**Kick-off: kitchen recipe assistant robot for the worktop**

Our kitchen research group needs one working machine for cooks who have ingredients but no plan, and who don't want another screen. It photographs what lies on the worktop, reads the cook's settings and hands over a recipe on paper. A host computer composes the recipe.

**Volume:** 1 a year.

**Settings:** six, plus start. One is a group of four yes/no choices, four are graded amounts, and one is a choice of six.

**Space and mass**
- Parked: at most 160 mm deep and 140 mm wide, leads and their plugs not counted.
- At most 520 mm high in any state, to stand under wall cupboards.
- At most 2.5 kg, since it is put away after use.

**Camera**
- It sees the worktop from 300 to 600 mm in front of the machine, at least 400 mm wide.
- When parked, it sees nothing of the room.

**Handling**
- Getting it ready for a photo takes one hand and 3 N at most.
- Neither readying nor parking may tip it.
- A firm 5 N press on any control may neither tip nor move it.

**Paper**
- Standard thermal receipt roll: 58 mm wide, 40 mm across, 12 mm core. Refilled without tools.
- A 230 mm recipe takes 10 s at most.
- The machine keeps one such recipe clean and readable.

**Supply and surroundings**
- 9 V adapter with a 5.5 by 2.1 mm plug; 14 W mean while printing.
- One USB lead to the host, 4 mm thick.
- Indoors, up to 35 °C, IP20.

**Cost:** at most €400 for bought parts, material and outside work, with no tooling to write off.

Processes and suppliers are open.

The designer's answer:

Coordinates: x forward and z up from the middle of the footprint at worktop level, in mm.

## What the worktop and the hand demand

The hard cases are a camera that must stand high and forward in use yet hide when parked, and a light, narrow tower that is pushed 160 above the worktop. Everything else follows from the paper roll and the controls.

## Getting the camera out over the food

**1. The camera sits in a head that folds out of the tower.** It pivots at x -42, z 370 and swings 60°. Open, the lens is at x 93, z 344 and looks 30° down. A 90° lens, taken across a 16:9 picture's diagonal, covers 26.1° above and below its axis. The near edge of the view is 344 / tan 56.1° = 231 ahead of the lens, or 266 ahead of the body.
- A fixed overhang with the lens in the same place runs from the drawer's pull at x -70 to at least x 93. That is 163 deep for the bare lens and 207 with this head, against 160 allowed.
- A lens in the tower's front face is shallow enough, but watches the room all day.
- Folded shut, the lens faces the pocket's floor. The gap under the lip starts 48° off its axis, outside the picture.

**2. The hand moves the head, not a motor.** A servo, its gearing and its driver would spend part of the €400 on a movement made once per meal.

**3. The hinge brakes mainly one way.** The head weighs on its pivot with an estimated 0.23 N m at most. A bought friction hinge brakes with 0.45 N m on closing, so the head stays where it is left, and with 0.1 N m on opening. The lip is 177 from the pivot, so opening takes (0.23 + 0.1) / 0.177 = 1.9 N. An equal brake both ways would take 3.8 N and miss the 3 N limit.

**4. Start is a push button on the panel, beside the selector.** A key on the head, 90 from the pivot, would push the open head shut, and friction resists only (0.45 - 0.23) / 0.09 = 2.4 N there. With the head shut it would sit at z 280, where the tower's 0.94 N m (see 5) gives way at 3.4 N instead of bearing 5 N. At z 97 a 5 N press tips with only 5 N x 0.097 m = 0.49 N m. The cook's arm is then in the view, so the host takes the photo 3 s after the press. Acetal lugs in arc slots end the head's travel.

## Keeping a narrow tower on its feet

**5. The base is an 8 mm steel plate.** A 5 N press on the toggles, at z 160, tips the tower backward with 0.8 N m. At 1.85 kg, with the head shut and the mass centre near the middle, the tower resists with 18.1 N x 52 mm = 0.94 N m. The plate weighs 0.69 kg; without it, about 0.6 N m would remain. A plate twice as thick would bring the machine to 2.54 kg, over the limit. Moving the head asks less. Lifting the lip with 1.9 N at the end of its swing tips backward with about 0.4 N m; the mass centre is then about 7 ahead of the middle, and 18.1 N x 59 mm = 1.07 N m resists.

## Paper in at the back, recipe out at the front

**6. Roll, print mechanism, driver board and tear bar ride on one rear drawer.** The front is taken by controls and recipe store. The drawer pulls out 62, which brings a full roll 18 clear of the rear face and the platen's axis just outside it. A small rear door alone would leave the print head's lever deep inside.

**7. The print mechanism is bought.** Its stepper gives 2.5 mN m. Through 20.25:1 at 80% this is 0.04 N m at the 8 mm platen, or 10 N of pull. A 50 g roll on its spindle drags with under 0.2 N; the head's own drag is within the unit's rating. At 860° a second the platen feeds 60 mm/s.

**8. A clear tube below the paper exit keeps the recipe.** The bore is 36, so a 230 mm recipe with its 55 mm blank start lies in about two and a half turns. The mouth's slot is 62 by 5 for 58 mm paper. Magnets hold the tube in its cradle, a peg sets which way round it goes, and one cap pulls off.

## Ten controls on one face

**9. The ten panel controls are soldered to one board 10 mm behind a 3 mm acrylic panel.** Four toggles, three knobs, a slider and a six-way selector make up the six settings; the push button is start. Each is a bought unit with its own bearing and stops. Wiring ten loose controls by hand would cost more time than the board.

## Leads through a moving joint

**10. The left pivot is a hollow acetal bush with an 8 mm bore.** The camera lead (3 mm) passes through it and down the hollow spine. The bush and the spine's knuckle are slit, so the lead goes in with its plugs on. The host lead is squeezed from 4 to 3 by two ribs just inside the rear wall, so a tug doesn't reach the hub. Inlet and host leads rise outside the drawer's guides.

## Making one machine

- **Shells, head, covers, camera mount, tube ends:** PLA, filament printed, filled and painted; the waist tenons stay unpainted. One machine can't carry a mould. The tower's outer walls are 2.5; most of the head's are 1.6 to spare the hinge. Supports must come out through open undersides.
- **Drawer:** PETG, since it carries the warm print mechanism. Its rails slope at 45° so that they print without support.
- **Cord clamp:** PETG, printed flat.
- **Tube mouth:** printed resin, for its 0.7 mm lip.
- **Trims and cap rings:** aluminium 5052-H32 sheet, laser cut; the rings are then rolled.
- **Knobs, slider cap, visor:** aluminium 6061-T6, turned or milled from bar.
- **Panel and camera plate:** red acrylic, laser cut.
- **Base plate:** S235, laser cut, holes drilled, zinc plated.
- **Tear bar:** stainless 304, 0.8 thick, laser cut, then ground.
- **Bush, stop lugs, roll spindle:** acetal, turned.
- **Main and panel boards:** printed circuits in FR4.
- **Bought:** hinge, print mechanism and driver, webcam, USB hub, controls, jack, rocker, magnets, inserts, screws.

## Order of assembly

1. Print, paint, and melt in the brass inserts.
2. Build the head: visor, bush, camera, hinge, cover, lugs.
3. Slide the head into the spine, screw the hinge leaf from behind, then add inner walls and arch trims.
4. Fit trims, tenons, magnets, jack, rocker, host lead and clamp to the lower body; close it with the base plate.
5. Stand the upper body on it and screw spine and walls. Drop each cheek onto its two hooks and fix it with one rear screw.
6. Bring the finished panel in through the rear opening.
7. Slide in the drawer, plug in the leads, close the service cover and fit the tube.

**Service:** paper needs no tool. Four screws free the service cover with main board and hub.

## Check against the brief

- **Parked size:** met, 145 deep over tube and drawer pull, 123 wide.
- **Height:** met, 457 open.
- **Mass:** met by estimate, 1.85 kg.
- **View:** met on paper, from 266 ahead of the body and over 600 wide. The picture's upper edge points only 3.9° below level, so it reaches far beyond the 600 asked.
- **Hidden when parked:** met.
- **Readying force:** met by calculation, 1.9 of 3 N with one hand at the lip; the hinge's spread is to be tested.
- **Tipping while readying or parking:** met by calculation. Readying is the worse, about 0.4 against 1.07 N m.
- **5 N press:** tipping is met by calculation. The toggles are the worst, with 5 N x 0.16 m = 0.8 against 0.94 N m; the start button takes 0.49. Sliding is to be tested: the feet need a friction of 5 / 18.1 = 0.28.
- **Settings:** met.
- **Paper roll and refill:** met, an 11.5 spindle takes the 12 core, the arms stand 60 apart for 58 mm paper, and the drawer opens by hand.
- **Printing time:** met at rated speed, 230 / 60 = 3.8 s, or 4.8 s with 55 mm of blank paper.
- **Keeping the recipe:** to be tested; a strongly curled strip is the risk.
- **Supply:** the jack fits the 5.5 by 2.1 plug. The printer's 12 W and the controller's 0.9 W come from the adapter, the camera's 1 W from the USB lead. That makes 13.9 W without the hub's own draw; to be tested, since there is hardly any margin. If the hub takes more than 0.1 W, the host must suspend the camera while printing.
- **Host lead:** met, one USB lead, 4 thick.
- **35 °C:** to be tested; PLA softens near 60 °C, and the printer gives off 12 W inside while it runs.
- **IP20:** to be tested, first at the 12.3 wide lead window beside the left pivot.
- **Volume:** met, no piece needs a mould.
- **Cost:** not costed, so still open: bought parts, material and outside work must be priced against the €400 before release. The hand-moved head, printed shells, sheet trims and bought print mechanism serve it.

Other trade-offs: 55 mm of paper lies between print line and teeth, so each slip starts blank. The photo comes 3 s after the press.

design.py (build123d, millimetres) builds the pieces and their assembly, and ends with product, the parts list, where each made piece names the folder of its shop programs. Its other words: bodies: what moves as one, the first standing still; joins: how the copies of a body hold; joints: a tree, each at 0 in the pose drawn; after: joints that move first; holds_by: the pair that keeps a setting, or hand, or load; lifts_off: kept on by its weight, or free to be pulled out; loose: taken away before the rest moves; flexible: thin and springy; stops: copies that meet at the end of a range; couples: gears, screws, belts and cables; followers: pushed along until they touch; springs: their two ends; cables: drawn only; order: each copy with the way it comes from, and how far; show: about six seconds of the product at work; comes_out: pulls right out; tube: a soft hose that may be pinched shut; prop: only held or worked on; yearly: how many are made in a year; spec: the ratings, loads, sizes and flows of such a product; drives: what moves each axis. Part 1 of 3:

FILE: design.py
"""A countertop recipe generator with a fold-out camera head, six settings and a receipt printer."""
import functools
import math

from build123d import *


# Tower
DEPTH, WIDTH, CORNER, WALL = 116, 115, 14, 2.5
FRONT, SIDE = DEPTH / 2, WIDTH / 2
HEEL_R, BODY_Z, WAIST = 8, 2.5, 225
DECK = 4  # the roof of the room inside
POCKET = 44.5  # half width between the cheeks
FLOOR_FRONT, FLOOR_BACK, FLOOR_FLAT, FLOOR_R = 192.5, 206.5, 10, 3
TOP, CROWN_R, CROWN_X, BROW_R, NAPE_R, LEAN = 388, 180, 25, 29, 35, 1.2
DOME, RIM = 16, 0.6  # the cheek rounds off this much further at its top than at its sides; its rim is square
TRIM, TRIM_Y, TRIM_PROUD, TRIM_SUNK = 3, 45.5, 0.5, 3.5
CHEEK_Y, BODY_TOP = TRIM_Y + TRIM, WAIST - TRIM
PLAY = 0.3  # round printed pieces
CLEAT_X, CLEAT_Z, CLEAT, CHEEK_DROP = (-28, 12), (252, 338), 3.5, 5  # the cheek drops onto two hooks on its wall
TAB_X, TAB_Y, TAB_Z, TAB_H, TAB_GRIP = (-52, -44.8), 35, 262, 9, 5.1  # its tab reaches into the spine, and is screwed from the rear
TENON_X, TENON_Y, TENON_W, TENON_FOOT, TENON_TOP = (-18, 18), (52, 54.6), 16, 210, 236  # tenons in the lower body, under the cheeks, take the walls' screws
SPIGOT_Y, SPIGOT_Z = (20, 42.5), 207

# Base, and the rear with its drawer and cover
FOOT_H, BASE_T, BASE_INSET = 1.5, 8, 5
BASE_TOP = FOOT_H + BASE_T
FEET = [(x, y) for x in (-48, 48) for y in (-43, 43)]
REAR = WALL - FRONT  # inside of the rear wall
COVER_Y, LEDGE, DOOR_Z, SERVICE_Z, BOSS_Z = 42.5, 10, (26, 84), (84, 201), 158.5
COVER_RIB_Y, COVER_RIB_H, COVER_STOP, POST_H = 29.5, 10, 6, 12
VENT_Z, VENT_PITCH, VENTS, VENT = 116, 7, 6, (50, 2.5)
INLET_Y, INLET_Z, ROCKER_CUT = 27, 17, (19.4, 13.1)  # KCD1 snap-in rocker, between jack and grommet
JACK_D, JACK_FLAT, JACK_NOSE = 8, 3.5, 3
GROMMET_D, HOST_LEAD_D = 12, 4  # the hole passes the host lead's 4 way plug
CORD_X, CORD_BAR, CORD_SCREW_Y = REAR + 7, (8, 21, 4), 6.5  # the host lead's clamp, just behind the grommet
CORD_RIB_X, CORD_RIB_W, CORD_BITE = 2, 1.2, 1

# Head, drawn closed about its pivot
PIVOT_X, PIVOT_Z, SWING = -42, 370, 60
HEAD_Y, HEAD_BACK, HEAD_FRONT, FACE_Z = 43.5, 2, 101, -137
HEAD_WALL = 1.6  # thinner than the tower's, since the hinge and the hand carry it
HEAD_TOP, HEAD_CROWN_R, HEAD_CROWN_X, HEAD_BROW_R, CHIN_R, EDGE_R = 16.5, 137, 71.5, 24, 5, 1
LIP_T, LIP_Z, LIP_R = 6, -145, 5
VISOR, VISOR_R, TONGUE = (88, 7, 3), 1, (70, 2, 2.5)
LENS_X, RECESS, RECESS_DEEP, MOUNT_T = 45, 77, 6.5, 3
PLATE, ACRYLIC, WINDOW, LENS_HOLE = 67, 3, 14, 7.5
MOUNT_Z = FACE_Z + RECESS_DEEP
CAMERA, CAMERA_Z, CAMERA_SOCKET_Y = (20, 60), -111, 18
CAMERA_HOLES = [(-7, -27), (7, -27), (0, 27)]
HATCH_Y, HATCH_Z, HATCH_LEDGE = 38, (-122, -24), 3

# Head pivots
PIN_D, BAND_T, BARREL_D, LEAF_T, LEAF_LONG, FLANGE_LONG = 4, 1.2, 8, 3, 26, 18
LEAF_Y, BAND_Y = (-36, -24), (-23.7, -1.7)
KNUCKLE_R, HEAD_KNUCKLE_Y, SPINE_KNUCKLE_Y = 8, (3, 21), (22.2, 42)
BUSH_D, BUSH_BORE, BUSH_LONG, COLLAR_D, COLLAR_T = 11, 8, 5, 14, 1
BUSH_SLIT, KNUCKLE_SLIT = 2, 3.4  # the camera lead is laid in from the side
# Stop lugs in their arc slots
LUG_R, LUG_ANGLE, LUG_D, LUG_H = 84, -62.5, 10, 4.8
PAD_Y, PAD_Z = 25, 240

# Controls: places on the panel, across and up from its middle
PANEL_X, PANEL_Z, PANEL = 54.2, 130, (84, 102)
PANEL_OPEN, PANEL_MOUTH, BEVEL = (80, 98), (86, 106), 3
TOGGLE_PITCH, TOGGLE_THROW, TOGGLE_PIVOT = 18.5, 10, 5.5
TOGGLES = [((k - 1.5) * TOGGLE_PITCH, 30) for k in range(4)]
TOGGLE_SET = [1, 1, 1, -1]  # 1 is down
POTS, POT_TURN = [(k * 29, 10) for k in (-1, 0, 1)], 300
SLIDER, SLIDER_TRAVEL, SLIDER_SET, SLIDER_SLOT = (0, -7.5), 60, 27, (66, 2.8)
SELECTOR, SELECTOR_STEP, SELECTOR_WAYS, SELECTOR_SET = (0, -33.5), 30, 6, 45
SELECTOR_END = SELECTOR_STEP * (SELECTOR_WAYS - 1) / 2
START, START_TRAVEL, START_STEM = (29, -33.5), 1.5, 3  # low on the panel, so that a firm press can't tip the tower
START_CAP, START_GAP, START_DEEP = (10, 4.5), 4, 3
TOGGLE_BUSH, POT_BUSH, SELECTOR_BUSH, BUSH_PITCH, BUSH_PLAY, SHAFT_D = 6, 7, 9, 0.75, 0.5, 6
NUT_H, TICK, MARK_W, MARK_DEEP = 2, 0.3, 1, 0.3
KNOB_D, KNOB_H, KNOB_GAP, KNOB_DEEP, KNOB_EDGE = 11, 11.5, 2.5, 8.5, 0.6
KNOB_SCREW, KNOB_SCREW_Z, POT_FLAT = (2, 4), 4.5, 1.5  # M2 set screw on the flat of a 6 mm D shaft, 4.5 across
DIAL_D, DIAL_H, DIAL_GAP, DIAL_DISC, GRIP_W, GRIP_R, DIAL_EDGE = 20, 16, 1, 5, 8, 4, 1
DIAL_RECESS, DIAL_DEEP, DIAL_SCREW_Z, SHAFT_FLAT = (15, 2), 9.5, 5, 2.5
CAP, CAP_R, CAP_GAP, CAP_SLOT, CAP_DEEP = (8, 11, 10), 1, 1, (4, 1.75), 4
KNOB_MARK, DIAL_MARK, DIAL_END_MARK = (1, 6), (4, 12), (7, 17)  # ends of the index lines
BREAK, REAM_STOCK, REAM_RUN, DRILL_POINT = 0.3, 0.2, 0.5, 140  # lead-ins, and the drilled hole ahead of a reamer
STAND = 10  # from the panel's back to its board

# Recipe tube
TUBE_X, TUBE_Z, TUBE_D, TUBE_WALL, TUBE_LONG = 53, 45, 40, 2, 96
END_D, END_Y, RING_Y, RING_W, RING_D, END_TIP, END_R = 44, 40, 57, 2.5, 44.2, 61.5, 1.8
CRADLE_R = END_D / 2 + 0.4
RING_T, RING_ARC = 0.6, 358  # the ring is a rolled strip, with its seam at the back
MOUTH, MOUTH_ANGLE, MOUTH_SLOT, MOUTH_R, MOUTH_EDGE = (73, 16), 50, (62, 5), 3, 0.8
MOUTH_TOE, MOUTH_RAMP = 1.5, 8  # its back runs on under the chute, as a ramp of so many degrees
SILL_NOSE, SILL_END = (19.6, -1), -6.5  # the slot's lower lip slopes up from its nose to the crown
ARROW, ARROW_ANGLE, ARROW_Y, ARROW_PROUD = 7, 35, 48.5, 0.5
TUBE_SLOT, TUBE_SLOT_R, TUBE_SLOT_Y, NECK_PLAY = (65, 13.5), 2, 1.25, 0.2  # the mouth's seat
SCOOP_TIP, SCOOP_T, SCOOP_GAP, SCOOP_ROOT, SCOOP_R = 15.2, 0.7, 1.1, 20.5, 25
SCOOP_HEEL = 16.8  # the scoop's back begins 0.5 outside the tube's bore, so that no edge faces the strip
MAGNET_D, MAGNET_H, MAGNET_Y = 6, 3, 52.5
SEAL_D, SEAL_CORD, SEAL_Y, SEAL_SQUEEZE, TUBE_SEAT, TUBE_LEAD = 33.5, 1.5, 43.2, 0.1, 36.4, 0.6
NOTCH_W, NOTCH_DEEP = 5, 3  # in each end of the tube, for the caps' keys
PEG_D, PEG_TIP, PEG_DROP = 5, 15.7, 10  # in the cradle, behind and below the tube's axis

# Printer
PAPER_W, PAPER_T, PAPER_Z = 58, 0.1, 66.6  # 58 mm thermal receipt paper; it runs level, and out just over the tube
NIP = 0.08  # the head springs press the paper so far into the platen's rubber
ROLL_X, ROLL_D, CORE_D = -34, 40, 12
ROLL_Z = PAPER_Z + NIP / 2 - ROLL_D / 2
SPINDLE_D, SPINDLE_LONG, JOURNAL_D, JOURNAL_LONG = 11.5, 59, 6, 6
PLATEN_X, PLATEN_D, MOTOR_D = 3, 8, 15
MODULE, PINION, WHEEL = 0.3, 12, 54
GEAR_STEP = MODULE * (PINION + WHEEL) / 2
PLATEN_Z = PAPER_Z - PLATEN_D / 2
IDLER_Z, MOTOR_Z = PLATEN_Z - GEAR_STEP, PLATEN_Z - 2 * GEAR_STEP
FRAME_X, FRAME_Y, FRAME_TOP, SPRING_Y = (-11, 8), (31, 34), PAPER_Z + 12, 16
FRAME_HOLES, FRAME_TAP = [(y, PLATEN_Z - 7.5) for y in (-22, 22)], 8
LIFT_PIVOT, LIFT = (-6, 6.3), 10  # the print head's pivot, from the platen's axis, and the degrees that its lever lifts it
TEAR_Z, TEAR, TEAR_T, TOOTH, TEAR_BEVEL = PAPER_Z + 0.8, (74, 46), 0.8, (2, 1), 30
TEAR_HOLES = [(-33, 37), (33, 37)]

# The printer's drawer
DRAWER_Z, DRAWER_T, DRAWER_X = DOOR_Z[0], 3, 27  # underside, floor and front
RAIL_Y, RAIL_H, RAIL_X, GUIDE_TOP, GUIDE_RIBS = 41.5, 4.5, 31, 32.6, (-26, 10)
ARM_Y, ARM_H, ARM_VEE, POST_Y = (30, 34), 9, 9, (30.6, 38)
FEED_WALL, FRONT_WALL = (-12.5, PLATEN_X + FRAME_X[0]), (12.5, 15)
CHUTE_Y, CHUTE_FLOOR, CHUTE_UNDER, CHUTE_TIP_T, CHUTE_PLAY = PAPER_W / 2 + 0.5, PAPER_Z - 0.2, PAPER_Z - 3.6, 0.9, 0.4
FIN_TOP, GRIP_AT = SERVICE_Z[0] + 4, (24, 39.5)
WINDOW_Z = (39, 60)  # in the uprights; the sill lies 1 below the driver board's sockets
DOOR_MAGNET_D, DOOR_MAGNET_H, DOOR_MAGNET_Y, DOOR_MAGNET_Z = 5, 2, 35, 35
DRAWER_TRAVEL = FRONT_WALL[0] - REAR - COVER_STOP
PULL_Z, PULL_LONG, PULL_OUT = 48, 40, 12

# Boards
PCB = 1.6
MAIN_BOARD, MAIN_Z = (80, 62), 122
MAIN_HOLES = [(a, b) for a in (-35, 35) for b in (-26.5, 26.5)]
PANEL_BOARD = (80, 120)
PANEL_HOLES = [(a, b) for a in (-28, 28) for b in (-56, 56)]
HUB, HUB_Y, HUB_Z, HUB_HOLES, HUB_PORTS = (48, 22), 12, 178, [(-20, 0), (20, 0)], (-10, 0, 10)
DRIVER, DRIVER_Z, DRIVER_POST = (60, 32), 46, 2.5
DRIVER_HOLES = [(a, b) for a in (-26, 26) for b in (-12, 12)]
DRIVER_SOCKETS = {"Driver": (1, 1, (14, 6, 8)), "Motor": (-1, -2.25, (6.5, 5, 7))}  # side entry: which edge, where along it, and width, height, depth
SIDE_PLUG_OUT = 2
XH_PITCH, XH_H, PLUG_H, PIN_HOLE = 2.5, 7, 10, 1  # JST XH
MAIN_SOCKETS = {"inlet": (2, -24, -25), "switch": (4, -27, -3), "printer": (6, -19, 25), "panel": (12, 11, 25)}
PANEL_SOCKET, NANO_AT = (12, 0, 47), (19, -8)
TOGGLE_PINS, TOGGLE_PIN_HOLE = [(0, 4.7), (0, 0), (0, -4.7)], 1.5
POT_PINS = [(-2.5, -7), (0, -7), (2.5, -7)]
SLIDER_PINS = [(-35.5, 1.75), (-35.5, -1.75), (35.5, 1.75)]
SELECTOR_PINS = [(0, 0)] + [(6.5 * math.cos(math.radians(60 * k)), 6.5 * math.sin(math.radians(60 * k))) for k in range(SELECTOR_WAYS)]

# Fasteners
M3_CLEAR, M3_HEAD, M3_BOARD, M2_CLEAR, M2_BOARD = 3.4, 6.8, 3.2, 2.4, 2.2
INSERT_M3, INSERT_SHORT, INSERT_M2 = (4, 6), (4, 4), (3, 4)
TAPPING_D, TAPPING_PILOT = 2.9, 2.3

CUT, KEEP = Mode.SUBTRACT, Mode.INTERSECT
AHEAD, BEHIND, LEFT, RIGHT, UP, DOWN = (1, 0, 0), (-1, 0, 0), (0, 1, 0), (0, -1, 0), (0, 0, 1), (0, 0, -1)


def seat(at, way):
    """A place on a face, with z pointing out of it."""
    return Plane(at, z_dir=way).location


def facing_front(x, y, z):
    return Plane((x, y, z), x_dir=LEFT, z_dir=AHEAD).location


def facing_rear(x, y, z):
    return Plane((x, y, z), x_dir=RIGHT, z_dir=BEHIND).location


def both(half):
    return -half, half


def polar(r, angle):
    return r * math.cos(math.radians(angle)), r * math.sin(math.radians(angle))


# Mouths of the threaded inserts, pilot holes and magnet pockets
BASE_SEATS = [seat((x, y, BASE_TOP), DOWN) for x in (-25, 25) for y in (-47, 47)]
PANEL_SEATS = [seat((PANEL_X - ACRYLIC - STAND, a, PANEL_Z + b), BEHIND) for a, b in PANEL_HOLES]
SERVICE_SEATS = [seat((REAR, s * y, z), BEHIND) for y, z in ((COVER_Y - 6, BOSS_Z), (COVER_RIB_Y, SERVICE_Z[1] - LEDGE / 2)) for s in (1, -1)]
CORD_SEATS = [seat((CORD_X, y - INLET_Y, INLET_Z), DOWN) for y in both(CORD_SCREW_Y)]
TEAR_SEATS = [seat((FRONT - b, a, TEAR_Z), UP) for a, b in TEAR_HOLES]
DOOR_SEATS = [seat((REAR, y, PULL_Z), BEHIND) for y in both(ARM_Y[1])]
FRAME_SEATS = [seat((FEED_WALL[1], y, z), BEHIND) for y, z in FRAME_HOLES]
CHEEK_SEATS = [seat((TAB_X[0], s * (TAB_Y + TAB_H / 2), TAB_Z), BEHIND) for s in (1, -1)]
TENON_SEATS = [seat((x, s * TENON_Y[0], TENON_TOP - 5), (0, s, 0)) for s in (1, -1) for x in TENON_X]
SPIGOT_SEATS = [seat((REAR, y, SPIGOT_Z + 6), BEHIND) for y in (-30, 30)]
WALL_SEATS = [seat((-48, s * POCKET, z), (0, s, 0)) for s in (1, -1) for z in (240, 282, 324)]
LEAF_SEATS = [seat((PIVOT_X - LEAF_T, sum(LEAF_Y) / 2, PIVOT_Z - z), BEHIND) for z in (11, 21)]
HATCH_SEATS = [seat((HEAD_BACK + WALL, y, z), BEHIND) for y in (-31, 31) for z in (HATCH_Z[0] + 7, HATCH_Z[1] - 7)]
MOUNT_SEATS = [seat((LENS_X + a, b, MOUNT_Z + MOUNT_T), DOWN) for a in (-27, 27) for b in (-27, 27)]
BAND_SEATS = [seat((HEAD_BACK + BAND_T, y, -12), BEHIND) for y in (BAND_Y[0] + 5, BAND_Y[1] - 5)]
LUG_SEATS = [seat((polar(LUG_R, LUG_ANGLE)[0], s * HEAD_Y, polar(LUG_R, LUG_ANGLE)[1]), (0, s, 0)) for s in (1, -1)]
CAMERA_SEATS = [seat((LENS_X + a, b, CAMERA_Z), UP) for a, b in CAMERA_HOLES]
CRADLE_MAGNETS = [seat((TUBE_X - CRADLE_R, y, TUBE_Z), AHEAD) for y in (MAGNET_Y, -MAGNET_Y)]
DOOR_MAGNETS = [seat((DRAWER_X, y, DOOR_MAGNET_Z), BEHIND) for y in both(DOOR_MAGNET_Y)]

# Where the groups stand
PIVOT = Pos(PIVOT_X, 0, PIVOT_Z)
HEAD = PIVOT * Rot(0, -SWING, 0)
BODY_CLIP = Plane((-25, 12, 199.5), x_dir=LEFT, z_dir=DOWN).location
SIDE_CLIPS = [Plane((-35, s * (SIDE - WALL), 70), x_dir=(s, 0, 0), z_dir=(0, -s, 0)).location for s in (1, -1)]
HEAD_CLIP = HEAD * Plane((60, HEAD_Y - HEAD_WALL, -60), x_dir=AHEAD, z_dir=RIGHT).location
ON_PANEL = facing_front(PANEL_X - ACRYLIC, 0, PANEL_Z)
ON_PANEL_BOARD = ON_PANEL * Pos(0, 0, -STAND - PCB)
ON_MAIN_BOARD = facing_front(REAR + POST_H, 0, MAIN_Z) * Rot(0, 0, 180)
ON_HUB = facing_front(REAR + POST_H, HUB_Y, HUB_Z)
ON_DRIVER = facing_front(FRONT_WALL[1] + DRIVER_POST, 0, DRIVER_Z)
TUBE = Pos(TUBE_X, 0, TUBE_Z)
TUBE_TURNED = TUBE * Rot(0, -MOUTH_ANGLE, 0) * Rot(90, 0, 0)
TUBE_ENDS = [TUBE * Plane((0, 0, 0), x_dir=AHEAD, z_dir=way).location for way in (LEFT, RIGHT)]
BOARD_SEATS = [on * Pos(a, b) for on, holes in ((ON_MAIN_BOARD, MAIN_HOLES), (ON_HUB, HUB_HOLES)) for a, b in holes]
DRIVER_SEATS = [ON_DRIVER * Pos(a, b) for a, b in DRIVER_HOLES]
DRIVER_MOUTHS = {name: Plane((s * DRIVER[0] / 2, b, PCB + size[1] / 2), x_dir=(0, s, 0), z_dir=(s, 0, 0)).location for name, (s, b, size) in DRIVER_SOCKETS.items()}
SOCKETS = {name: ON_MAIN_BOARD * Pos(a, b, PCB) for name, (_, a, b) in MAIN_SOCKETS.items()}
SOCKETS["panel board"] = ON_PANEL_BOARD * Pos(*PANEL_SOCKET[1:]) * Rot(0, 180, 0)


# Features

def rod(d, z0, z1, mode=Mode.ADD):
    with Locations((0, 0, (z0 + z1) / 2)):
        Cylinder(d / 2, abs(z1 - z0), mode=mode)


def block(xs, ys, zs, mode=Mode.ADD):
    with Locations(tuple(sum(span) / 2 for span in (xs, ys, zs))):
        Box(*(abs(b - a) for a, b in (xs, ys, zs)), mode=mode)


def across(sketch, y0, y1, mode=Mode.ADD):
    """Extrudes a side view from y0 to y1."""
    extrude(Plane.XZ.offset(-y0) * sketch, amount=abs(y1 - y0), dir=(0, y1 - y0, 0), mode=mode)


def along(sketch, x0, x1, mode=Mode.ADD):
    """Extrudes a front view from x0 to x1."""
    extrude(Plane.YZ.offset(x0) * sketch, amount=abs(x1 - x0), dir=(x1 - x0, 0, 0), mode=mode)


def rise(sketch, z0, z1, mode=Mode.ADD):
    """Extrudes a plan from z0 to z1."""
    extrude(Plane.XY.offset(z0) * sketch, amount=abs(z1 - z0), dir=(0, 0, z1 - z0), mode=mode)


def turned(*points, mode=Mode.ADD):
    """Revolves a half section (radius, z) about z."""
    revolve(Plane.XZ * outline(*points), Axis.Z, mode=mode)


def holes(places, d, z0, z1):
    with Locations(*places):
        rod(d, z0, z1, CUT)


def pilot(d, depth):
    """Diameter, depth and point of the drilled hole ahead of a reamer."""
    drill = round(d - REAM_STOCK, 2)
    return drill, depth + REAM_RUN, depth + REAM_RUN + drill / 2 / math.tan(math.radians(DRILL_POINT / 2))


def reamed(d, depth, mouth=0.0):
    """A blind hole up from z = mouth, with its lead-in and the drill's point."""
    drill, deep, tip = pilot(d, depth)
    turned((0, mouth), (d / 2 + BREAK, mouth), (d / 2, mouth + BREAK), (d / 2, depth), (drill / 2, depth), (drill / 2, deep), (0, tip), mode=CUT)


def index_line(ends, top):
    rise(slot(ends[1] - ends[0] + MARK_W, MARK_W, (0, sum(ends) / 2), 90), top - MARK_DEEP, top, CUT)


def insert_holes(seats, size=INSERT_M3):
    holes(seats, size[0], -size[1] - 1, 0)


def countersinks(seats, grip):
    """For ISO 10642 M3 screws that pass through so much material above their seats."""
    with Locations(*[place * Pos(0, 0, grip) for place in seats]):
        CounterSinkHole(M3_CLEAR / 2, M3_HEAD / 2, grip, 90)


# Sketches

def outline(*points):
    with BuildSketch() as sketch:
        with BuildLine():
            Polyline(*points, close=True)
        make_face()
    return sketch.sketch


def pad(w, h, r, at=(0, 0)):
    with BuildSketch() as sketch:
        with Locations(at):
            RectangleRounded(w, h, r)
    return sketch.sketch


def disc(d, at=(0, 0)):
    with BuildSketch() as sketch:
        with Locations(at):
            Circle(d / 2)
    return sketch.sketch


def slot(long, wide, at=(0, 0), angle=0):
    with BuildSketch() as sketch:
        with Locations(at):
            SlotOverall(long, wide, rotation=angle)
    return sketch.sketch


def hexagon(flats):
    with BuildSketch() as sketch:
        RegularPolygon(flats / 2, 6, major_radius=False)
    return sketch.sketch


def corner(sketch, x, y):
    return sketch.vertices().sort_by_distance((x, y, 0))[0]


def plan(inset=0.0):
    return pad(DEPTH - 2 * inset, WIDTH - 2 * inset, CORNER - inset)


def arch(inset=0.0, drop=0.0, foot=WAIST, tighter=1.0):
    """The cheek's side view, inset all round, with its crown dropped further."""
    lean = lambda z: inset - FRONT + (z - WAIST) * math.tan(math.radians(LEAN))
    with BuildSketch() as sketch:
        Polygon((lean(foot), foot), (FRONT - inset, foot), (FRONT - inset, TOP + 5), (lean(TOP + 5), TOP + 5), align=None)
        with Locations((CROWN_X, TOP - CROWN_R)):
            Circle(CROWN_R - inset - drop, mode=KEEP)
        fillet(corner(sketch, FRONT, TOP), BROW_R - inset * tighter)
        fillet(corner(sketch, -FRONT, TOP - 20), NAPE_R - inset * tighter)
    return sketch.sketch


def pocket_profile(wall=0.0):
    with BuildSketch() as sketch:
        Polygon((PIVOT_X - wall, FLOOR_BACK - wall), (FRONT - FLOOR_FLAT, FLOOR_FRONT - wall), (FRONT, FLOOR_FRONT - wall), (FRONT, FLOOR_FRONT - 8),
                (FRONT + 5, FLOOR_FRONT - 8), (FRONT + 5, WAIST + 5), (PIVOT_X - wall, WAIST + 5), align=None)
        fillet(corner(sketch, FRONT, FLOOR_FRONT), FLOOR_R)
    return sketch.sketch


def cradle_profile(wall=0.0):
    return slot(2 * (CRADLE_R + wall) + 20, 2 * (CRADLE_R + wall), (TUBE_X + 10, TUBE_Z))


def cover_profile(zs):
    return pad(2 * (COVER_Y - PLAY), zs[1] - zs[0] - 2 * PLAY, 1, (0, sum(zs) / 2))


def rail_profile(side, play=0.0):
    """The drawer's rail, or its groove; the top slopes at 45 degrees, so that both print without support."""
    y, slope = RAIL_Y + play, 1 + play / 2
    return outline(*((side * a, DRAWER_Z + b) for a, b in ((ARM_Y[0], 0), (y, 0), (y, slope), (y + slope - RAIL_H - 2 * play, RAIL_H + 2 * play), (ARM_Y[0], RAIL_H + 2 * play))))


def hatch_profile(inset=0.0):
    return pad(2 * (HATCH_Y - inset), HATCH_Z[1] - HATCH_Z[0] - 2 * inset, 5 - inset, (0, sum(HATCH_Z) / 2))


def head_profile(wall=0.0):
    """The head's side view with its lip, or that of the room inside it."""
    back, front = HEAD_BACK + (WALL + wall if wall else 0), HEAD_FRONT - wall
    lip = [(front, FACE_Z + wall)] if wall else [(front - LIP_T, FACE_Z), (front - LIP_T, LIP_Z), (front, LIP_Z)]
    with BuildSketch() as sketch:
        Polygon((back, FACE_Z + wall), *lip, (front, HEAD_TOP + 5), (back, HEAD_TOP + 5), align=None)
        with Locations((HEAD_CROWN_X, HEAD_TOP - HEAD_CROWN_R)):
            Circle(HEAD_CROWN_R - wall, mode=KEEP)
        fillet(corner(sketch, front, HEAD_TOP), HEAD_BROW_R - wall)
        if not wall:
            fillet(corner(sketch, front - LIP_T, FACE_Z), LIP_R)
    return sketch.sketch


def gear(teeth, phase):
    """An involute spur gear, 20 degrees; phase 0 has a tooth pointing up."""
    pitch = MODULE * teeth / 2
    base, root, tip = pitch * math.cos(math.radians(20)), pitch - 1.25 * MODULE, pitch + MODULE
    involute = lambda r: math.tan(a := math.acos(min(base / r, 1))) - a
    half = lambda r: math.degrees((math.pi / 2 - 0.06) / teeth + involute(pitch) - involute(r))
    radii = (root, max(base, pitch - MODULE / 2), pitch, pitch + MODULE / 2, tip)
    flanks = [(r, -half(r)) for r in radii] + [(r, half(r)) for r in reversed(radii)]
    return outline(*(polar(r, 90 + 360 * (k + phase) / teeth + a) for k in range(teeth) for r, a in flanks))


def socket_pins(ways, a=0.0, b=0.0):
    return [(a + (k - (ways - 1) / 2) * XH_PITCH, b) for k in range(ways)]


def shifted(pins, *places):
    return [(a + u, b + v) for a, b in places for u, v in pins]


def ticks():
    """The engraved marks that knobs, slider and selector are read by: (from, to); their number and places."""
    ray = lambda at, r0, r1, angle: tuple(shifted([polar(r, 90 + angle) for r in (r0, r1)], at))
    marks = [ray(at, 7.5, 9.5, POT_TURN * (k / 4 - 0.5)) for at in POTS for k in range(5)]
    marks += [ray((SLIDER_TRAVEL * (k / 3 - 0.5), SLIDER[1]), 3, 6, 180) for k in range(4)]
    return marks + [ray(SELECTOR, 11.5, 16, SELECTOR_STEP * k - SELECTOR_END) for k in range(SELECTOR_WAYS)]


# The tower

@functools.cache
def make_lower_body():
    exit_y, exit_z = TEAR[0] / 2 + CHUTE_PLAY, (CHUTE_UNDER - CHUTE_PLAY, TEAR_Z + TEAR_T + CHUTE_PLAY)
    with BuildPart() as room:
        rise(plan(WALL), BASE_TOP, BODY_TOP - DECK)
        rise(plan(BASE_INSET - PLAY), 0, BASE_TOP)
        block((REAR, PIVOT_X - WALL), both(SPIGOT_Y[1] + PLAY), (BODY_TOP - DECK, BODY_TOP))
        across(pocket_profile(WALL), *both(POCKET + WALL), CUT)
        across(cradle_profile(WALL), *both(SIDE), CUT)
        for s in (1, -1):
            # backing for the trim grooves, the rear opening and the cradle magnets; pads over the feet
            block((FRONT - 6, FRONT), (s * 43, s * SIDE), (TUBE_Z, BODY_TOP), CUT)
            block((-FRONT, 6 - FRONT), (s * COVER_Y, s * SIDE), (DRAWER_Z - WALL, BODY_TOP - DECK), CUT)
            block((TUBE_X - CRADLE_R - 4.8, TUBE_X), (s * (MAGNET_Y - 4.5), s * SIDE), (TUBE_Z - 5, TUBE_Z + 5), CUT)
            for x in TENON_X:
                block((x - TENON_W / 2 - WALL, x + TENON_W / 2 + WALL), (s * POCKET, s * SIDE), (TENON_FOOT - WALL, BODY_TOP), CUT)
            for t in (1, -1):
                block((t * 44, t * FRONT), (s * 42, s * SIDE), (BASE_TOP, BASE_TOP + 4), CUT)
        block((-FRONT, REAR + WALL), both(43), (SERVICE_Z[1] - LEDGE, SERVICE_Z[1] + 2), CUT)
        block((FRONT - 5, FRONT), both(43), (FLOOR_FRONT, TUBE_Z), CUT)
        block((TUBE_X - 10, FRONT), both(43), (PAPER_Z, exit_z[1] + 3), CUT)
        for place in BASE_SEATS:
            x, y, z = place.position
            block((x - 4.5, x + 4.5), (y - math.copysign(4.5, y), math.copysign(SIDE, y)), (z, z + 9), CUT)
        for place in PANEL_SEATS:  # bosses that run into the pocket's floor and the cradle
            x, y, z = place.position
            out = math.copysign(1, z - PANEL_Z)
            block((x, FRONT), (y - 4.5, y + 4.5), (z - 4 * out, z + 7 * out), CUT)
        with Locations(*SERVICE_SEATS[2:]):
            rod(8, -8.5, 0, CUT)
        with Locations(BODY_CLIP):
            block(both(8), both(6), (-5, 0), CUT)
    with BuildPart() as guides:  # for the drawer; the leads pass outside them
        for s in (1, -1):
            block((REAR, TUBE_X - 15), (s * (ARM_Y[1] + 2), s * (RAIL_Y + 3)), (DRAWER_Z - WALL, DRAWER_Z))
            block((REAR + PLAY, TUBE_X - 15), (s * (POST_Y[1] + 0.5), s * (RAIL_Y + 3)), (DRAWER_Z, GUIDE_TOP))
            for x in GUIDE_RIBS:
                block((x - 2, x + 2), (s * (RAIL_Y + 3), s * (SIDE - WALL)), (DRAWER_Z - WALL, GUIDE_TOP))
            block((DRAWER_X, TUBE_X - 15), (s * (POST_Y[0] - 0.5), s * (RAIL_Y + 3)), (DRAWER_Z + RAIL_H + 2 * PLAY, WINDOW_Z[0]))
            along(rail_profile(s, PLAY), REAR, RAIL_X + 1, CUT)
    with BuildPart() as saddle:  # of the cord clamp; it stands on the rear wall, astride the grommet
        block((REAR, CORD_X + CORD_BAR[0] / 2), both(CORD_BAR[1] / 2 + 0.5), (0, DRAWER_Z - PLAY - INLET_Z))
        block((REAR, REAR + 2.5), both(GROMMET_D / 2 + 1.75), (0, DRAWER_Z), CUT)
        along(disc(HOST_LEAD_D), REAR, 0, CUT)
    with BuildPart() as body:
        rise(plan(), BODY_Z - 1.4, BODY_TOP)
        fillet(body.edges().group_by(Axis.Z)[0], HEEL_R)
        split(bisect_by=Plane.XY.offset(BODY_Z))
        add(room.part, mode=CUT)
        # rear opening, wide enough for the panel with its board, and the holes for switch and leads
        block((-FRONT, REAR), both(COVER_Y), (DOOR_Z[0], SERVICE_Z[1]), CUT)
        for place in SERVICE_SEATS[:2]:
            x, y, z = place.position
            block((x, x + 8.5), (y - math.copysign(4.5, y), math.copysign(COVER_Y + 3, y)), (z - 4.5, z + 4.5))
        block((-FRONT, REAR), both(ROCKER_CUT[0] / 2), (INLET_Z - ROCKER_CUT[1] / 2, INLET_Z + ROCKER_CUT[1] / 2), CUT)
        along(disc(GROMMET_D, (-INLET_Y, INLET_Z)), -FRONT, REAR, CUT)
        along(disc(JACK_D + 0.4, (INLET_Y, INLET_Z)), -FRONT, REAR, CUT)
        block((-FRONT, REAR), (INLET_Y - JACK_D / 2, INLET_Y + JACK_D / 2), (INLET_Z + JACK_FLAT + 0.2, INLET_Z + JACK_D / 2 + 1))
        add(guides.part)
        add(Pos(0, -INLET_Y, INLET_Z) * saddle.part)
        across(pocket_profile(), *both(POCKET), CUT)
        across(cradle_profile(), *both(SIDE + 1), CUT)
        # peg that sets the tube along its cradle, and lets it seat one way round only
        peg = Plane((TUBE_X - PEG_TIP, MAGNET_Y, TUBE_Z - PEG_DROP), z_dir=BEHIND)
        loft([peg.offset(x) * disc(d) for x, d in ((0, PEG_D - 3), (1.5, PEG_D), (5.7, PEG_D))], ruled=True)
        # bevelled panel opening, and the panel's seat behind it with its lead-in
        loft([Plane.YZ.offset(FRONT - x) * pad(*size, 1.5, (0, PANEL_Z)) for x, size in ((0, PANEL_MOUTH), (BEVEL, PANEL_OPEN))], mode=CUT)
        along(pad(*PANEL_OPEN, 1.5, (0, PANEL_Z)), PANEL_X, FRONT - BEVEL, CUT)
        loft([Plane.YZ.offset(PANEL_X + x) * pad(PANEL[0] + 2 * play, PANEL[1] + 2 * play, 2, (0, PANEL_Z))
              for x, play in ((-1.2, PLAY + 0.6), (-0.6, PLAY), (PLAY, PLAY))], ruled=True, mode=CUT)
        # paper exit over the tube, flared inside to take the drawer's chute
        loft([Plane.YZ.offset(x) * pad(2 * (exit_y + flare), exit_z[1] - exit_z[0] + flare, 0.3, (0, (sum(exit_z) + flare) / 2))
              for x, flare in ((TUBE_X - CRADLE_R, 2.5), (TUBE_X - 5, 0), (FRONT + 1, 0))], ruled=True, mode=CUT)
        block((TUBE_X - 15.5, TUBE_X), both(exit_y), (exit_z[0] - 2, exit_z[0]), CUT)
        for s in (1, -1):
            for t in (1, -1):  # trim grooves
                block((t * (FRONT - TRIM_SUNK), t * FRONT), (s * (TRIM_Y - 0.1), s * (CHEEK_Y + PLAY)), (TUBE_Z + CRADLE_R - PLAY, BODY_TOP), CUT)
            for x in TENON_X:  # mortises
                block((x - TENON_W / 2 - PLAY, x + TENON_W / 2 + PLAY), (s * TENON_Y[0], s * (TENON_Y[1] + PLAY)), (TENON_FOOT, BODY_TOP), CUT)
        insert_holes(BASE_SEATS + SERVICE_SEATS)
        holes(PANEL_SEATS + CORD_SEATS, TAPPING_PILOT, -10, 0)
        countersinks(SPIGOT_SEATS, WALL)
        holes(CRADLE_MAGNETS, MAGNET_D + 0.2, -MAGNET_H, 1)
        holes(DOOR_MAGNETS, DOOR_MAGNET_D + 0.2, -DOOR_MAGNET_H, 0)
    return body.part


@functools.cache
def make_spine():
    """The hollow back of the pocket: it carries both pivots and the camera lead."""
    knuckle = (PIVOT_X, PIVOT_Z)
    with BuildPart() as room:
        across(arch(WALL, foot=BODY_TOP - 1), *both(POCKET))
        block((-FRONT, PIVOT_X - WALL), both(POCKET), (BODY_TOP, PIVOT_Z - 13), KEEP)
        block((-FRONT, PIVOT_X), (-POCKET, LEAF_Y[1] + 4), (PIVOT_Z - LEAF_LONG - 4, PIVOT_Z), CUT)
        for s in (1, -1):
            block((-FRONT, PIVOT_X), (s * SPIGOT_Y[0], s * POCKET), (BODY_TOP, BODY_TOP + 6), CUT)
            block((-FRONT, TAB_X[0]), (s * TAB_Y, s * POCKET), (TAB_Z - TAB_H / 2, TAB_Z + TAB_H / 2 + CHEEK_DROP), CUT)
        for place in WALL_SEATS:
            _, y, z = place.position
            block((-FRONT, PIVOT_X), (y, y - math.copysign(9, y)), (z - 4.5, z + 4.5), CUT)
    with BuildPart() as spine:
        across(arch(foot=BODY_TOP), *both(POCKET))
        block((-FRONT, PIVOT_X), both(POCKET), (BODY_TOP, TOP), KEEP)
        across(disc(2 * KNUCKLE_R, knuckle), *SPINE_KNUCKLE_Y)
        across(outline((PIVOT_X - KNUCKLE_R + 0.2, PIVOT_Z + 1), (PIVOT_X - 13, PIVOT_Z - 25), (PIVOT_X, PIVOT_Z - 25), knuckle), *SPINE_KNUCKLE_Y)
        add(room.part, mode=CUT)
        for s in (1, -1):
            block((REAR, PIVOT_X - WALL - PLAY), (s * SPIGOT_Y[0], s * SPIGOT_Y[1]), (SPIGOT_Z, BODY_TOP))
        # room for the hinge and for the head's knuckle, long enough to slide them in
        across(disc(BARREL_D + 1, knuckle), -POCKET, 0, CUT)
        across(disc(2 * KNUCKLE_R + 1, knuckle), HEAD_KNUCKLE_Y[0] - BUSH_LONG - 2, SPINE_KNUCKLE_Y[0], CUT)
        block((PIVOT_X - LEAF_T, PIVOT_X), (-POCKET, LEAF_Y[1] + PLAY), (PIVOT_Z - LEAF_LONG - PLAY, PIVOT_Z), CUT)
        holes(LEAF_SEATS, M3_CLEAR, 0, 3)
        holes(LEAF_SEATS, 6.4, 3, 14)
        # bearing of the cable bush, slit toward the pocket, and beside it the window through which the plugs drop down the spine
        across(disc(BUSH_D + 0.3, knuckle), SPINE_KNUCKLE_Y[0], SPINE_KNUCKLE_Y[0] + BUSH_LONG + 0.5, CUT)
        across(disc(BUSH_BORE, knuckle), SPINE_KNUCKLE_Y[0], SPINE_KNUCKLE_Y[1] - 2, CUT)
        across(slot(2 * KNUCKLE_R, KNUCKLE_SLIT, shifted([polar(KNUCKLE_R, -45)], knuckle)[0], -45), SPINE_KNUCKLE_Y[0], SPINE_KNUCKLE_Y[1] - 2, CUT)
        block((PIVOT_X - 6.8, PIVOT_X + KNUCKLE_R), (SPINE_KNUCKLE_Y[0] + BUSH_LONG + 0.5, SPINE_KNUCKLE_Y[1] - 2), (PIVOT_Z - 22, PIVOT_Z - 1), CUT)
        insert_holes(WALL_SEATS + SPIGOT_SEATS)
        countersinks(CHEEK_SEATS, TAB_GRIP)
    return spine.part


@functools.cache
def make_inner_wall_left():
    with BuildPart() as wall:
        across(arch(foot=BODY_TOP), POCKET, TRIM_Y)
        across(arch(TRIM_SUNK + 0.1), TRIM_Y, CHEEK_Y)
        for z in CLEAT_Z:
            along(outline((CHEEK_Y, z - 6), (CHEEK_Y + CLEAT, z - 6), (CHEEK_Y + CLEAT, z + CLEAT - 1), (CHEEK_Y + CLEAT - 1, z + CLEAT - 1), (CHEEK_Y, z)), *CLEAT_X)
        with BuildSketch(Plane.XZ.offset(-POCKET)):
            SlotArc(Edge.make_circle(LUG_R, Plane((PIVOT_X, PIVOT_Z, 0)), LUG_ANGLE, LUG_ANGLE + SWING), LUG_D + 2 * PLAY)
        extrude(amount=POCKET - CHEEK_Y, mode=CUT)
        # bosses for the body's tenons, window for the cheek's tab
        for x in TENON_X:
            block((x - 5, x + 5), (CHEEK_Y, TENON_Y[0]), (WAIST, TENON_TOP))
        holes(TENON_SEATS[:2], INSERT_SHORT[0], -INSERT_SHORT[1] - 2, 0)
        block((TAB_X[0] - PLAY, TAB_X[1] + PLAY), (POCKET, CHEEK_Y), (TAB_Z - TAB_H / 2 - PLAY, TAB_Z + TAB_H / 2 + CHEEK_DROP + PLAY), CUT)
        countersinks(WALL_SEATS[:3], CHEEK_Y - POCKET)
    return wall.part


def make_inner_wall_right():
    return mirror(make_inner_wall_left(), Plane.XZ)


def cheek_skin(wall):
    """Lofted through arches that follow the body's corner radius at the waist and round off more at the top."""
    r, y0, steps = CORNER - wall, SIDE - CORNER, 6
    first = math.asin((CHEEK_Y + RIM - y0) / r)
    sections = []
    for k in range(steps + 1):
        angle = first + (math.radians(88) - first) * k / steps
        view = arch(CORNER - r * math.cos(angle), DOME * (k / steps) ** 2, WAIST - wall, 0.5)
        sections.append(Plane.XZ.offset(-y0 - r * math.sin(angle)) * view)
    with BuildPart() as skin:
        loft(sections)
        extrude(sections[0], amount=RIM + wall, dir=RIGHT)
    return skin.part


@functools.cache
def make_cheek_left():
    skin, room, inside = cheek_skin(0), cheek_skin(WALL), SIDE - WALL / 2
    with BuildPart() as cheek:
        add(skin)
        add(room, mode=CUT)
        # hooks, closed at their ends, and the tab
        for z in CLEAT_Z:
            along(outline((CHEEK_Y + PLAY, z + 2 * PLAY), (CHEEK_Y + CLEAT + PLAY, z + CLEAT + 2 * PLAY), (inside, z + CLEAT + 2 * PLAY),
                          (inside, z + 9), (CHEEK_Y + PLAY, z + 9)), CLEAT_X[0] - PLAY, CLEAT_X[1] + PLAY)
            for x, out in zip(CLEAT_X, (-1, 1)):
                block((x + out * PLAY, x + out * 3), (CHEEK_Y + PLAY, inside), (z - 3, z + 9))
        root = [(TAB_X[1], inside - 0.3), (TAB_X[0] + 4, inside - 1), (TAB_X[0], inside - 3.7)]  # sunk in the cheek's rounded edge
        rise(outline((TAB_X[0], TAB_Y), (TAB_X[1], TAB_Y), *root), TAB_Z - TAB_H / 2, TAB_Z + TAB_H / 2)
        holes(CHEEK_SEATS[:1], INSERT_M3[0], TAB_X[0] - TAB_X[1], 0)
    return cheek.part


def make_cheek_right():
    return mirror(make_cheek_left(), Plane.XZ)


def make_arch_trim():
    with BuildPart() as trim:
        rise(arch(-TRIM_PROUD), 0, TRIM)
        rise(arch(TRIM_SUNK, foot=WAIST - 1), 0, TRIM, CUT)
    return trim.part


def make_post_trim():
    with BuildPart() as trim:
        block((-TRIM_SUNK, TRIM_PROUD), (0, BODY_TOP - TUBE_Z - CRADLE_R), both(TRIM / 2))
    return trim.part


def make_waist_trim():
    """A plate between body and cheek, of which only the edge shows."""
    with BuildPart() as trim:
        rise(plan(-TRIM_PROUD), 0, TRIM)
        block(both(DEPTH), (TRIM_Y, WIDTH), (0, TRIM), KEEP)
        for x in TENON_X:
            rise(pad(TENON_W + 2 * PLAY, TENON_Y[1] - TENON_Y[0] + 2 * PLAY, PLAY, (x, sum(TENON_Y) / 2)), 0, TRIM, CUT)
    return trim.part


def make_waist_tenon():
    """Bonded into the lower body, and screwed to the inner wall before the cheek goes on."""
    with BuildPart() as tenon:
        block(both(TENON_W / 2), TENON_Y, (TENON_FOOT, TENON_TOP))
        chamfer(tenon.edges().filter_by(Axis.X).group_by(Axis.Y)[0], 3 * BREAK)
        countersinks([Pos(-TENON_X[0], 0, 0) * TENON_SEATS[0]], TENON_Y[1] - TENON_Y[0])
    return tenon.part


def make_base_plate():
    with BuildPart() as plate:
        rise(plan(BASE_INSET), 0, BASE_T)
        countersinks([Pos(0, 0, -FOOT_H) * place for place in BASE_SEATS], BASE_T)
    return plate.part


def make_cord_clamp():
    """Screwed up against its saddle, its two ribs squeeze the host lead by a quarter."""
    long, wide, thick = CORD_BAR
    with BuildPart() as bar:
        rise(pad(long, wide, 2), -thick, 0)
        along(disc(HOST_LEAD_D), *both(long / 2), CUT)
        with Locations(*[(x, 0) for x in both(CORD_RIB_X)]):
            block(both(CORD_RIB_W / 2), both(HOST_LEAD_D / 2), (-thick, CORD_BITE - HOST_LEAD_D / 2))
        holes([(0, y) for y in both(CORD_SCREW_Y)], M3_CLEAR, -thick, 0)
    return bar.part


def make_service_cover():
    """It carries the main board and the hub, and its lower edge stops the drawer."""
    foot = SERVICE_Z[0] + PLAY
    with BuildPart() as cover:
        along(cover_profile(SERVICE_Z), -FRONT, REAR)
        block((REAR, REAR + COVER_STOP), both(COVER_Y - 1), (foot + 0.5, FIN_TOP))
        for y in both(COVER_RIB_Y):
            across(outline((REAR, foot + 0.5), (REAR + COVER_STOP, foot + 0.5), (REAR + COVER_STOP, FIN_TOP + 1), (REAR + COVER_RIB_H, FIN_TOP + 5),
                           (REAR + COVER_RIB_H, SERVICE_Z[1] - LEDGE - 1), (REAR, SERVICE_Z[1] - LEDGE - 1)), y - WALL / 2, y + WALL / 2)
        with Locations(*BOARD_SEATS):
            rod(7.5, -POST_H, 0)
        for k in range(VENTS):
            along(slot(*VENT, (0, VENT_Z + k * VENT_PITCH)), -FRONT, REAR, CUT)
        insert_holes(BOARD_SEATS)
        countersinks(SERVICE_SEATS, WALL)
    return cover.part


def make_paper_door():
    """The drawer's face, with an undercut pull for finger and thumb."""
    pull = [(0, 2), (PULL_OUT - 5.5, 2), (PULL_OUT - 2, 5.5), (PULL_OUT, 5.5)]
    with BuildPart() as door:
        along(cover_profile(DOOR_Z), -FRONT, REAR)
        across(outline(*((-FRONT - x, PULL_Z + s * z) for s in (1, -1) for x, z in pull[::s])), *both(PULL_LONG / 2))
        chamfer(door.edges().group_by(Axis.X)[0], 2 * BREAK)
        countersinks(DOOR_SEATS, WALL)
    return door.part

# The head

@functools.cache
def make_head_shell():
    profile, inside = head_profile(), head_profile(HEAD_WALL)
    with BuildPart() as room:
        across(inside, *both(HEAD_Y - HEAD_WALL))
        block((0, LENS_X + RECESS / 2 + HEAD_WALL), both(HEAD_Y), (FACE_Z, MOUNT_Z + MOUNT_T + HEAD_WALL), CUT)
        block((0, 12), both(HEAD_Y), (HATCH_Z[1] - HATCH_LEDGE, HEAD_TOP), CUT)
        for place in HATCH_SEATS:
            _, y, z = place.position
            block((0, 13), (y - math.copysign(4.5, y), math.copysign(HEAD_Y, y)), (z - 4.5, z + 4.5), CUT)
        with Locations(*MOUNT_SEATS, *LUG_SEATS):
            rod(9, -8.5, 0, CUT)
    with BuildPart() as shell:
        across(profile, *both(HEAD_Y))
        sides = lambda: shell.edges().filter_by(lambda e: abs(e.center().Y) > HEAD_Y - 0.01)
        fillet(sides().group_by(Axis.X)[0], CHIN_R)
        fillet(shell.faces().filter_by(Plane.XY).sort_by(Axis.Z)[1].edges().sort_by(Axis.X)[0], EDGE_R)
        fillet(sides().filter_by(lambda e: e.center().Z > 0 or e.center().X > HEAD_FRONT - 0.01), EDGE_R)
        across(disc(2 * KNUCKLE_R), *HEAD_KNUCKLE_Y)
        add(room.part, mode=CUT)
        # camera recess, groove for the visor's tongue
        rise(pad(RECESS, RECESS, 2, (LENS_X, 0)), FACE_Z, MOUNT_Z + MOUNT_T, CUT)
        rise(pad(CAMERA[0] + 14, CAMERA[1] + 6, 3, (LENS_X, 0)), MOUNT_Z, CAMERA_Z, CUT)
        rise(slot(TONGUE[0] + PLAY, TONGUE[1] + PLAY, (HEAD_FRONT - LIP_T / 2, 0), 90), LIP_Z, LIP_Z + TONGUE[2] + PLAY, CUT)
        # opening in the underside
        along(hatch_profile(), HEAD_BACK, HEAD_BACK + WALL, CUT)
        along(pad(2 * (HATCH_Y - HATCH_LEDGE), HATCH_Z[1] - HATCH_Z[0] - 24, 3, (0, sum(HATCH_Z) / 2)), HEAD_BACK, HEAD_BACK + 2 * WALL, CUT)
        # hinge seat, bush seat and cable way
        across(disc(BARREL_D + 1), LEAF_Y[0] - 0.5, BAND_Y[1] + PLAY, CUT)
        block((0, HEAD_BACK + BAND_T), (BAND_Y[0] - PLAY, BAND_Y[1] + PLAY), (-FLANGE_LONG - PLAY, 0), CUT)
        across(disc(2 * KNUCKLE_R + 1), HEAD_KNUCKLE_Y[1], HEAD_Y, CUT)
        across(disc(BUSH_D + 0.2), HEAD_KNUCKLE_Y[1] - BUSH_LONG - PLAY, HEAD_KNUCKLE_Y[1], CUT)
        across(slot(28, BUSH_BORE, polar(10, -35), -35), HEAD_KNUCKLE_Y[0] + 2, HEAD_KNUCKLE_Y[1] - BUSH_LONG - PLAY, CUT)
        insert_holes(HATCH_SEATS + MOUNT_SEATS + BAND_SEATS + LUG_SEATS)
    return shell.part


def make_head_cover():
    """The head's underside."""
    with BuildPart() as cover:
        along(hatch_profile(PLAY), HEAD_BACK, HEAD_BACK + WALL)
        countersinks(HATCH_SEATS, WALL)
    return cover.part


def make_camera_mount():
    with BuildPart() as mount:
        rise(pad(RECESS - 2 * PLAY, RECESS - 2 * PLAY, 2, (LENS_X, 0)), MOUNT_Z, MOUNT_Z + MOUNT_T)
        with Locations(*CAMERA_SEATS):
            rod(6.5, MOUNT_Z + MOUNT_T - CAMERA_Z, 0)
        holes([(LENS_X, 0)], LENS_HOLE, MOUNT_Z, MOUNT_Z + MOUNT_T)
        insert_holes(CAMERA_SEATS, INSERT_M2)
        countersinks(MOUNT_SEATS, MOUNT_T)
    return mount.part


def make_camera_plate():
    with BuildPart() as plate:
        rise(pad(PLATE, PLATE, 1), 0, ACRYLIC)
        rise(pad(WINDOW, WINDOW, 1), 0, ACRYLIC, CUT)
    return plate.part


def make_visor():
    with BuildPart() as visor:
        rise(pad(*VISOR[:2], VISOR_R), -VISOR[2], 0)
        chamfer(visor.edges().group_by(Axis.Z)[0], 2 * BREAK)
        rise(slot(*TONGUE[:2]), 0, TONGUE[2])
    return visor.part


def make_cable_bush():
    """The hollow pivot, slit to spring over the camera lead; its collar keeps it between the knuckles."""
    with BuildPart() as bush:
        rod(BUSH_D, -BUSH_LONG, COLLAR_T + BUSH_LONG)
        chamfer(bush.edges().filter_by(GeomType.CIRCLE), BREAK)
        rod(COLLAR_D, 0, COLLAR_T)
        rod(BUSH_BORE, -BUSH_LONG, COLLAR_T + BUSH_LONG, CUT)
        block((0, COLLAR_D), both(BUSH_SLIT / 2), (-BUSH_LONG, COLLAR_T + BUSH_LONG), CUT)
    return bush.part


def make_stop_lug():
    """Runs in the wall's arc slot."""
    with BuildPart() as lug:
        rod(LUG_D, 0, LUG_H)
        chamfer(lug.edges().group_by(Axis.Z)[-1], BREAK)
        countersinks([Pos(0, 0, 0)], LUG_H)
    return lug.part


# The controls

def make_control_panel():
    with BuildPart() as panel:
        rise(pad(*PANEL, 2), 0, ACRYLIC)
        for places, bush in (([*TOGGLES, START], TOGGLE_BUSH), (POTS, POT_BUSH), ([SELECTOR], SELECTOR_BUSH)):
            holes(places, bush + BUSH_PLAY, 0, ACRYLIC)
        rise(slot(*SLIDER_SLOT, SLIDER), 0, ACRYLIC, CUT)
        with BuildSketch(Plane.XY.offset(ACRYLIC)):
            for (a0, b0), (a1, b1) in ticks():
                with Locations(((a0 + a1) / 2, (b0 + b1) / 2)):
                    Rectangle(math.hypot(a1 - a0, b1 - b0), TICK, rotation=math.degrees(math.atan2(b1 - b0, a1 - a0)))
        extrude(amount=-MARK_DEEP, mode=CUT)
    return panel.part


def make_small_knob():
    with BuildPart() as knob:
        rod(KNOB_D, 0, KNOB_H)
        chamfer(knob.edges().group_by(Axis.Z)[-1], KNOB_EDGE)
        chamfer(knob.edges().group_by(Axis.Z)[0], BREAK)
        index_line(KNOB_MARK, KNOB_H)
        # bore for a 6 mm D shaft, and the set screw opposite the index line
        reamed(SHAFT_D, KNOB_DEEP)
        across(disc(KNOB_SCREW[0], (0, KNOB_SCREW_Z)), -KNOB_D / 2, 0, CUT)
    return knob.part


def make_selector_knob():
    with BuildPart() as knob:
        rod(DIAL_D, 0, DIAL_H)
        chamfer(knob.edges().group_by(Axis.Z)[-1], DIAL_EDGE)
        for s in (1, -1):  # a finger scoop on each side of the grip
            across(pad(DIAL_D, DIAL_H, GRIP_R, (s * (GRIP_W + DIAL_D) / 2, DIAL_DISC + DIAL_H / 2)), *both(DIAL_D), CUT)
        index_line(DIAL_MARK, DIAL_H)
        across(slot(DIAL_END_MARK[1] - DIAL_END_MARK[0] + MARK_W, MARK_W, (0, sum(DIAL_END_MARK) / 2), 90), DIAL_D / 2 - MARK_DEEP, DIAL_D / 2, CUT)
        # room for the panel nut, bore for a 6 mm flatted shaft, set screw
        rod(DIAL_RECESS[0], 0, DIAL_RECESS[1], CUT)
        reamed(SHAFT_D, DIAL_DEEP, DIAL_RECESS[1])
        across(disc(3, (0, DIAL_SCREW_Z)), -DIAL_D / 2, 0, CUT)
    return knob.part


def make_slider_cap():
    with BuildPart() as cap:
        rise(pad(*CAP[:2], CAP_R), 0, CAP[2])
        chamfer(cap.edges().group_by(Axis.Z)[-1], BREAK)
        block(both(MARK_W / 2), both(CAP[1]), (CAP[2] - MARK_DEEP, CAP[2]), CUT)
        rise(slot(*CAP_SLOT), 0, CAP_DEEP, CUT)
    return cap.part


def bare_board(size, screws, screw_d, *pins):
    with BuildPart() as board:
        rise(pad(*size, 2), 0, PCB)
        holes(screws, screw_d, 0, PCB)
        for places, d in pins:
            holes(places, d, 0, PCB)
    return board.part


def make_panel_board():
    small = shifted(POT_PINS, *POTS) + shifted(SLIDER_PINS, SLIDER) + shifted(SELECTOR_PINS, SELECTOR) + socket_pins(*PANEL_SOCKET)
    return bare_board(PANEL_BOARD, PANEL_HOLES, M3_BOARD, (shifted(TOGGLE_PINS, *TOGGLES, START), TOGGLE_PIN_HOLE), (small, PIN_HOLE))


def make_main_board():
    return bare_board(MAIN_BOARD, MAIN_HOLES, M3_BOARD, *((socket_pins(*socket), PIN_HOLE) for socket in MAIN_SOCKETS.values()))


# The recipe tube, along z

def make_recipe_tube():
    end = TUBE_LONG / 2
    with BuildPart() as tube:
        rod(TUBE_D, *both(end))
        rod(TUBE_D - 2 * TUBE_WALL, *both(end), CUT)
        along(pad(TUBE_SLOT[1], TUBE_SLOT[0], TUBE_SLOT_R, (TUBE_SLOT_Y, 0)), 0, TUBE_D, CUT)
        for s in (1, -1):  # seat with its lead-in, and the notch for the cap's key
            r = TUBE_SEAT / 2
            turned((0, s * END_Y), (r, s * END_Y), (r, s * (end - TUBE_LEAD)), (r + TUBE_LEAD, s * end), (0, s * end), mode=CUT)
            along(pad(NOTCH_W, 2 * NOTCH_DEEP, TUBE_SLOT_R, (0, s * end)), 0, TUBE_D, CUT)
    return tube.part


def make_tube_mouth():
    """The printed strip runs out over its crown; torn off, it is pushed into the slot."""
    top, (nose, level), sill = MOUTH_SLOT[1] / 2, SILL_NOSE, (math.sqrt((END_D / 2) ** 2 - SILL_END ** 2), SILL_END)
    front, back = (TUBE_SLOT_Y + y for y in both(TUBE_SLOT[1] / 2 - NECK_PLAY))
    tip, face, lip = ((SCOOP_TIP + x, front) for x in (0, SCOOP_T, SCOOP_T + SCOOP_GAP))
    chute_tip = Pos(FRONT - 1 - TUBE_X, CHUTE_FLOOR - CHUTE_TIP_T - CHUTE_PLAY - TUBE_Z)
    with BuildSketch() as throat:
        with BuildLine():
            RadiusArc(face, (SCOOP_ROOT, top), SCOOP_R)
            Polyline((SCOOP_ROOT, top), (END_D, top), (END_D, SILL_END), sill, SILL_NOSE, (nose - SCOOP_T, level), lip, face)
        make_face()
    with BuildSketch() as hollow:
        with BuildLine():
            RadiusArc((SCOOP_HEEL, back), tip, SCOOP_R)
            Polyline(tip, (0, front), (0, back), (SCOOP_HEEL, back))
        make_face()
    with BuildPart() as mouth:
        along(pad(MOUTH[1] + MOUTH_TOE, MOUTH[0], MOUTH_R, (MOUTH_TOE / 2, 0)), 0, TUBE_D)
        rod(END_D, *both(TUBE_LONG / 2), KEEP)
        fillet(mouth.faces().sort_by(Axis.X)[-1].edges(), MOUTH_EDGE)
        rod(TUBE_D, *both(TUBE_LONG / 2), CUT)
        along(pad(back - front, TUBE_SLOT[0] - 2 * NECK_PLAY, TUBE_SLOT_R, (TUBE_SLOT_Y, 0)), SCOOP_TIP, TUBE_D / 2)
        # a strip that curls down from the chute rides up the ramp, and out of the slot again over its sloping lower lip
        rise(Rot(0, 0, -MOUTH_ANGLE) * chute_tip * Rot(0, 0, MOUTH_RAMP) * outline((-5, 0), (10, 0), (10, 5), (-5, 5)), *both(TUBE_LONG / 2), CUT)
        rise(throat.sketch, *both(MOUTH_SLOT[0] / 2), CUT)
        # the scoop's face turns the strip along the wall; after each turn its edge steps down onto the scoop's back, which leads it inside the coil
        rise(hollow.sketch, *both(TUBE_LONG / 2), CUT)
    return mouth.part


def cap_body(key_angle):
    """What both ends of the tube share: a socket with a spigot, a key for the tube's notch, a magnet's pocket and the ring's groove."""
    floor, r, groove = TUBE_LONG / 2, TUBE_SEAT / 2 - 0.25, (RING_Y - 0.1, RING_Y + RING_W + 0.1)
    with BuildPart() as cap:
        rod(END_D, END_Y, END_TIP)
        fillet(cap.edges().group_by(Axis.Z)[-1], END_R)
        turned(*((a, b) for a, bs in ((RING_D / 2 - RING_T, groove), (END_D, groove[::-1])) for b in bs), mode=CUT)
        rod(TUBE_D + 0.4, END_Y, floor, CUT)
        turned((0, END_Y + 1), (r - 0.6, END_Y + 1), (r, END_Y + 1.6), (r, floor), (0, floor))
        key = pad(NOTCH_W - 2 * PLAY, 2 * (NOTCH_DEEP - PLAY), TUBE_SLOT_R - PLAY, (0, floor))
        extrude(Plane.YZ.rotated((0, 0, key_angle)).offset(r - 1) * key, amount=TUBE_WALL + 2)
        rod(30, END_Y, END_TIP - WALL, CUT)
        holes([seat((-END_D / 2, 0, MAGNET_Y), BEHIND)], MAGNET_D + 0.2, -MAGNET_H - 0.2, 0)
    return cap.part


def make_tube_cap():
    """The right end, which pulls off."""
    groove, rim = TUBE_SEAT / 2 - (1 - SEAL_SQUEEZE) * SEAL_CORD, TUBE_SEAT / 2
    with BuildPart() as cap:
        add(cap_body(MOUTH_ANGLE))
        turned((groove, SEAL_Y - 1), (rim, SEAL_Y - 1), (rim, SEAL_Y + 1), (groove, SEAL_Y + 1), mode=CUT)  # for the O-ring
    return cap.part
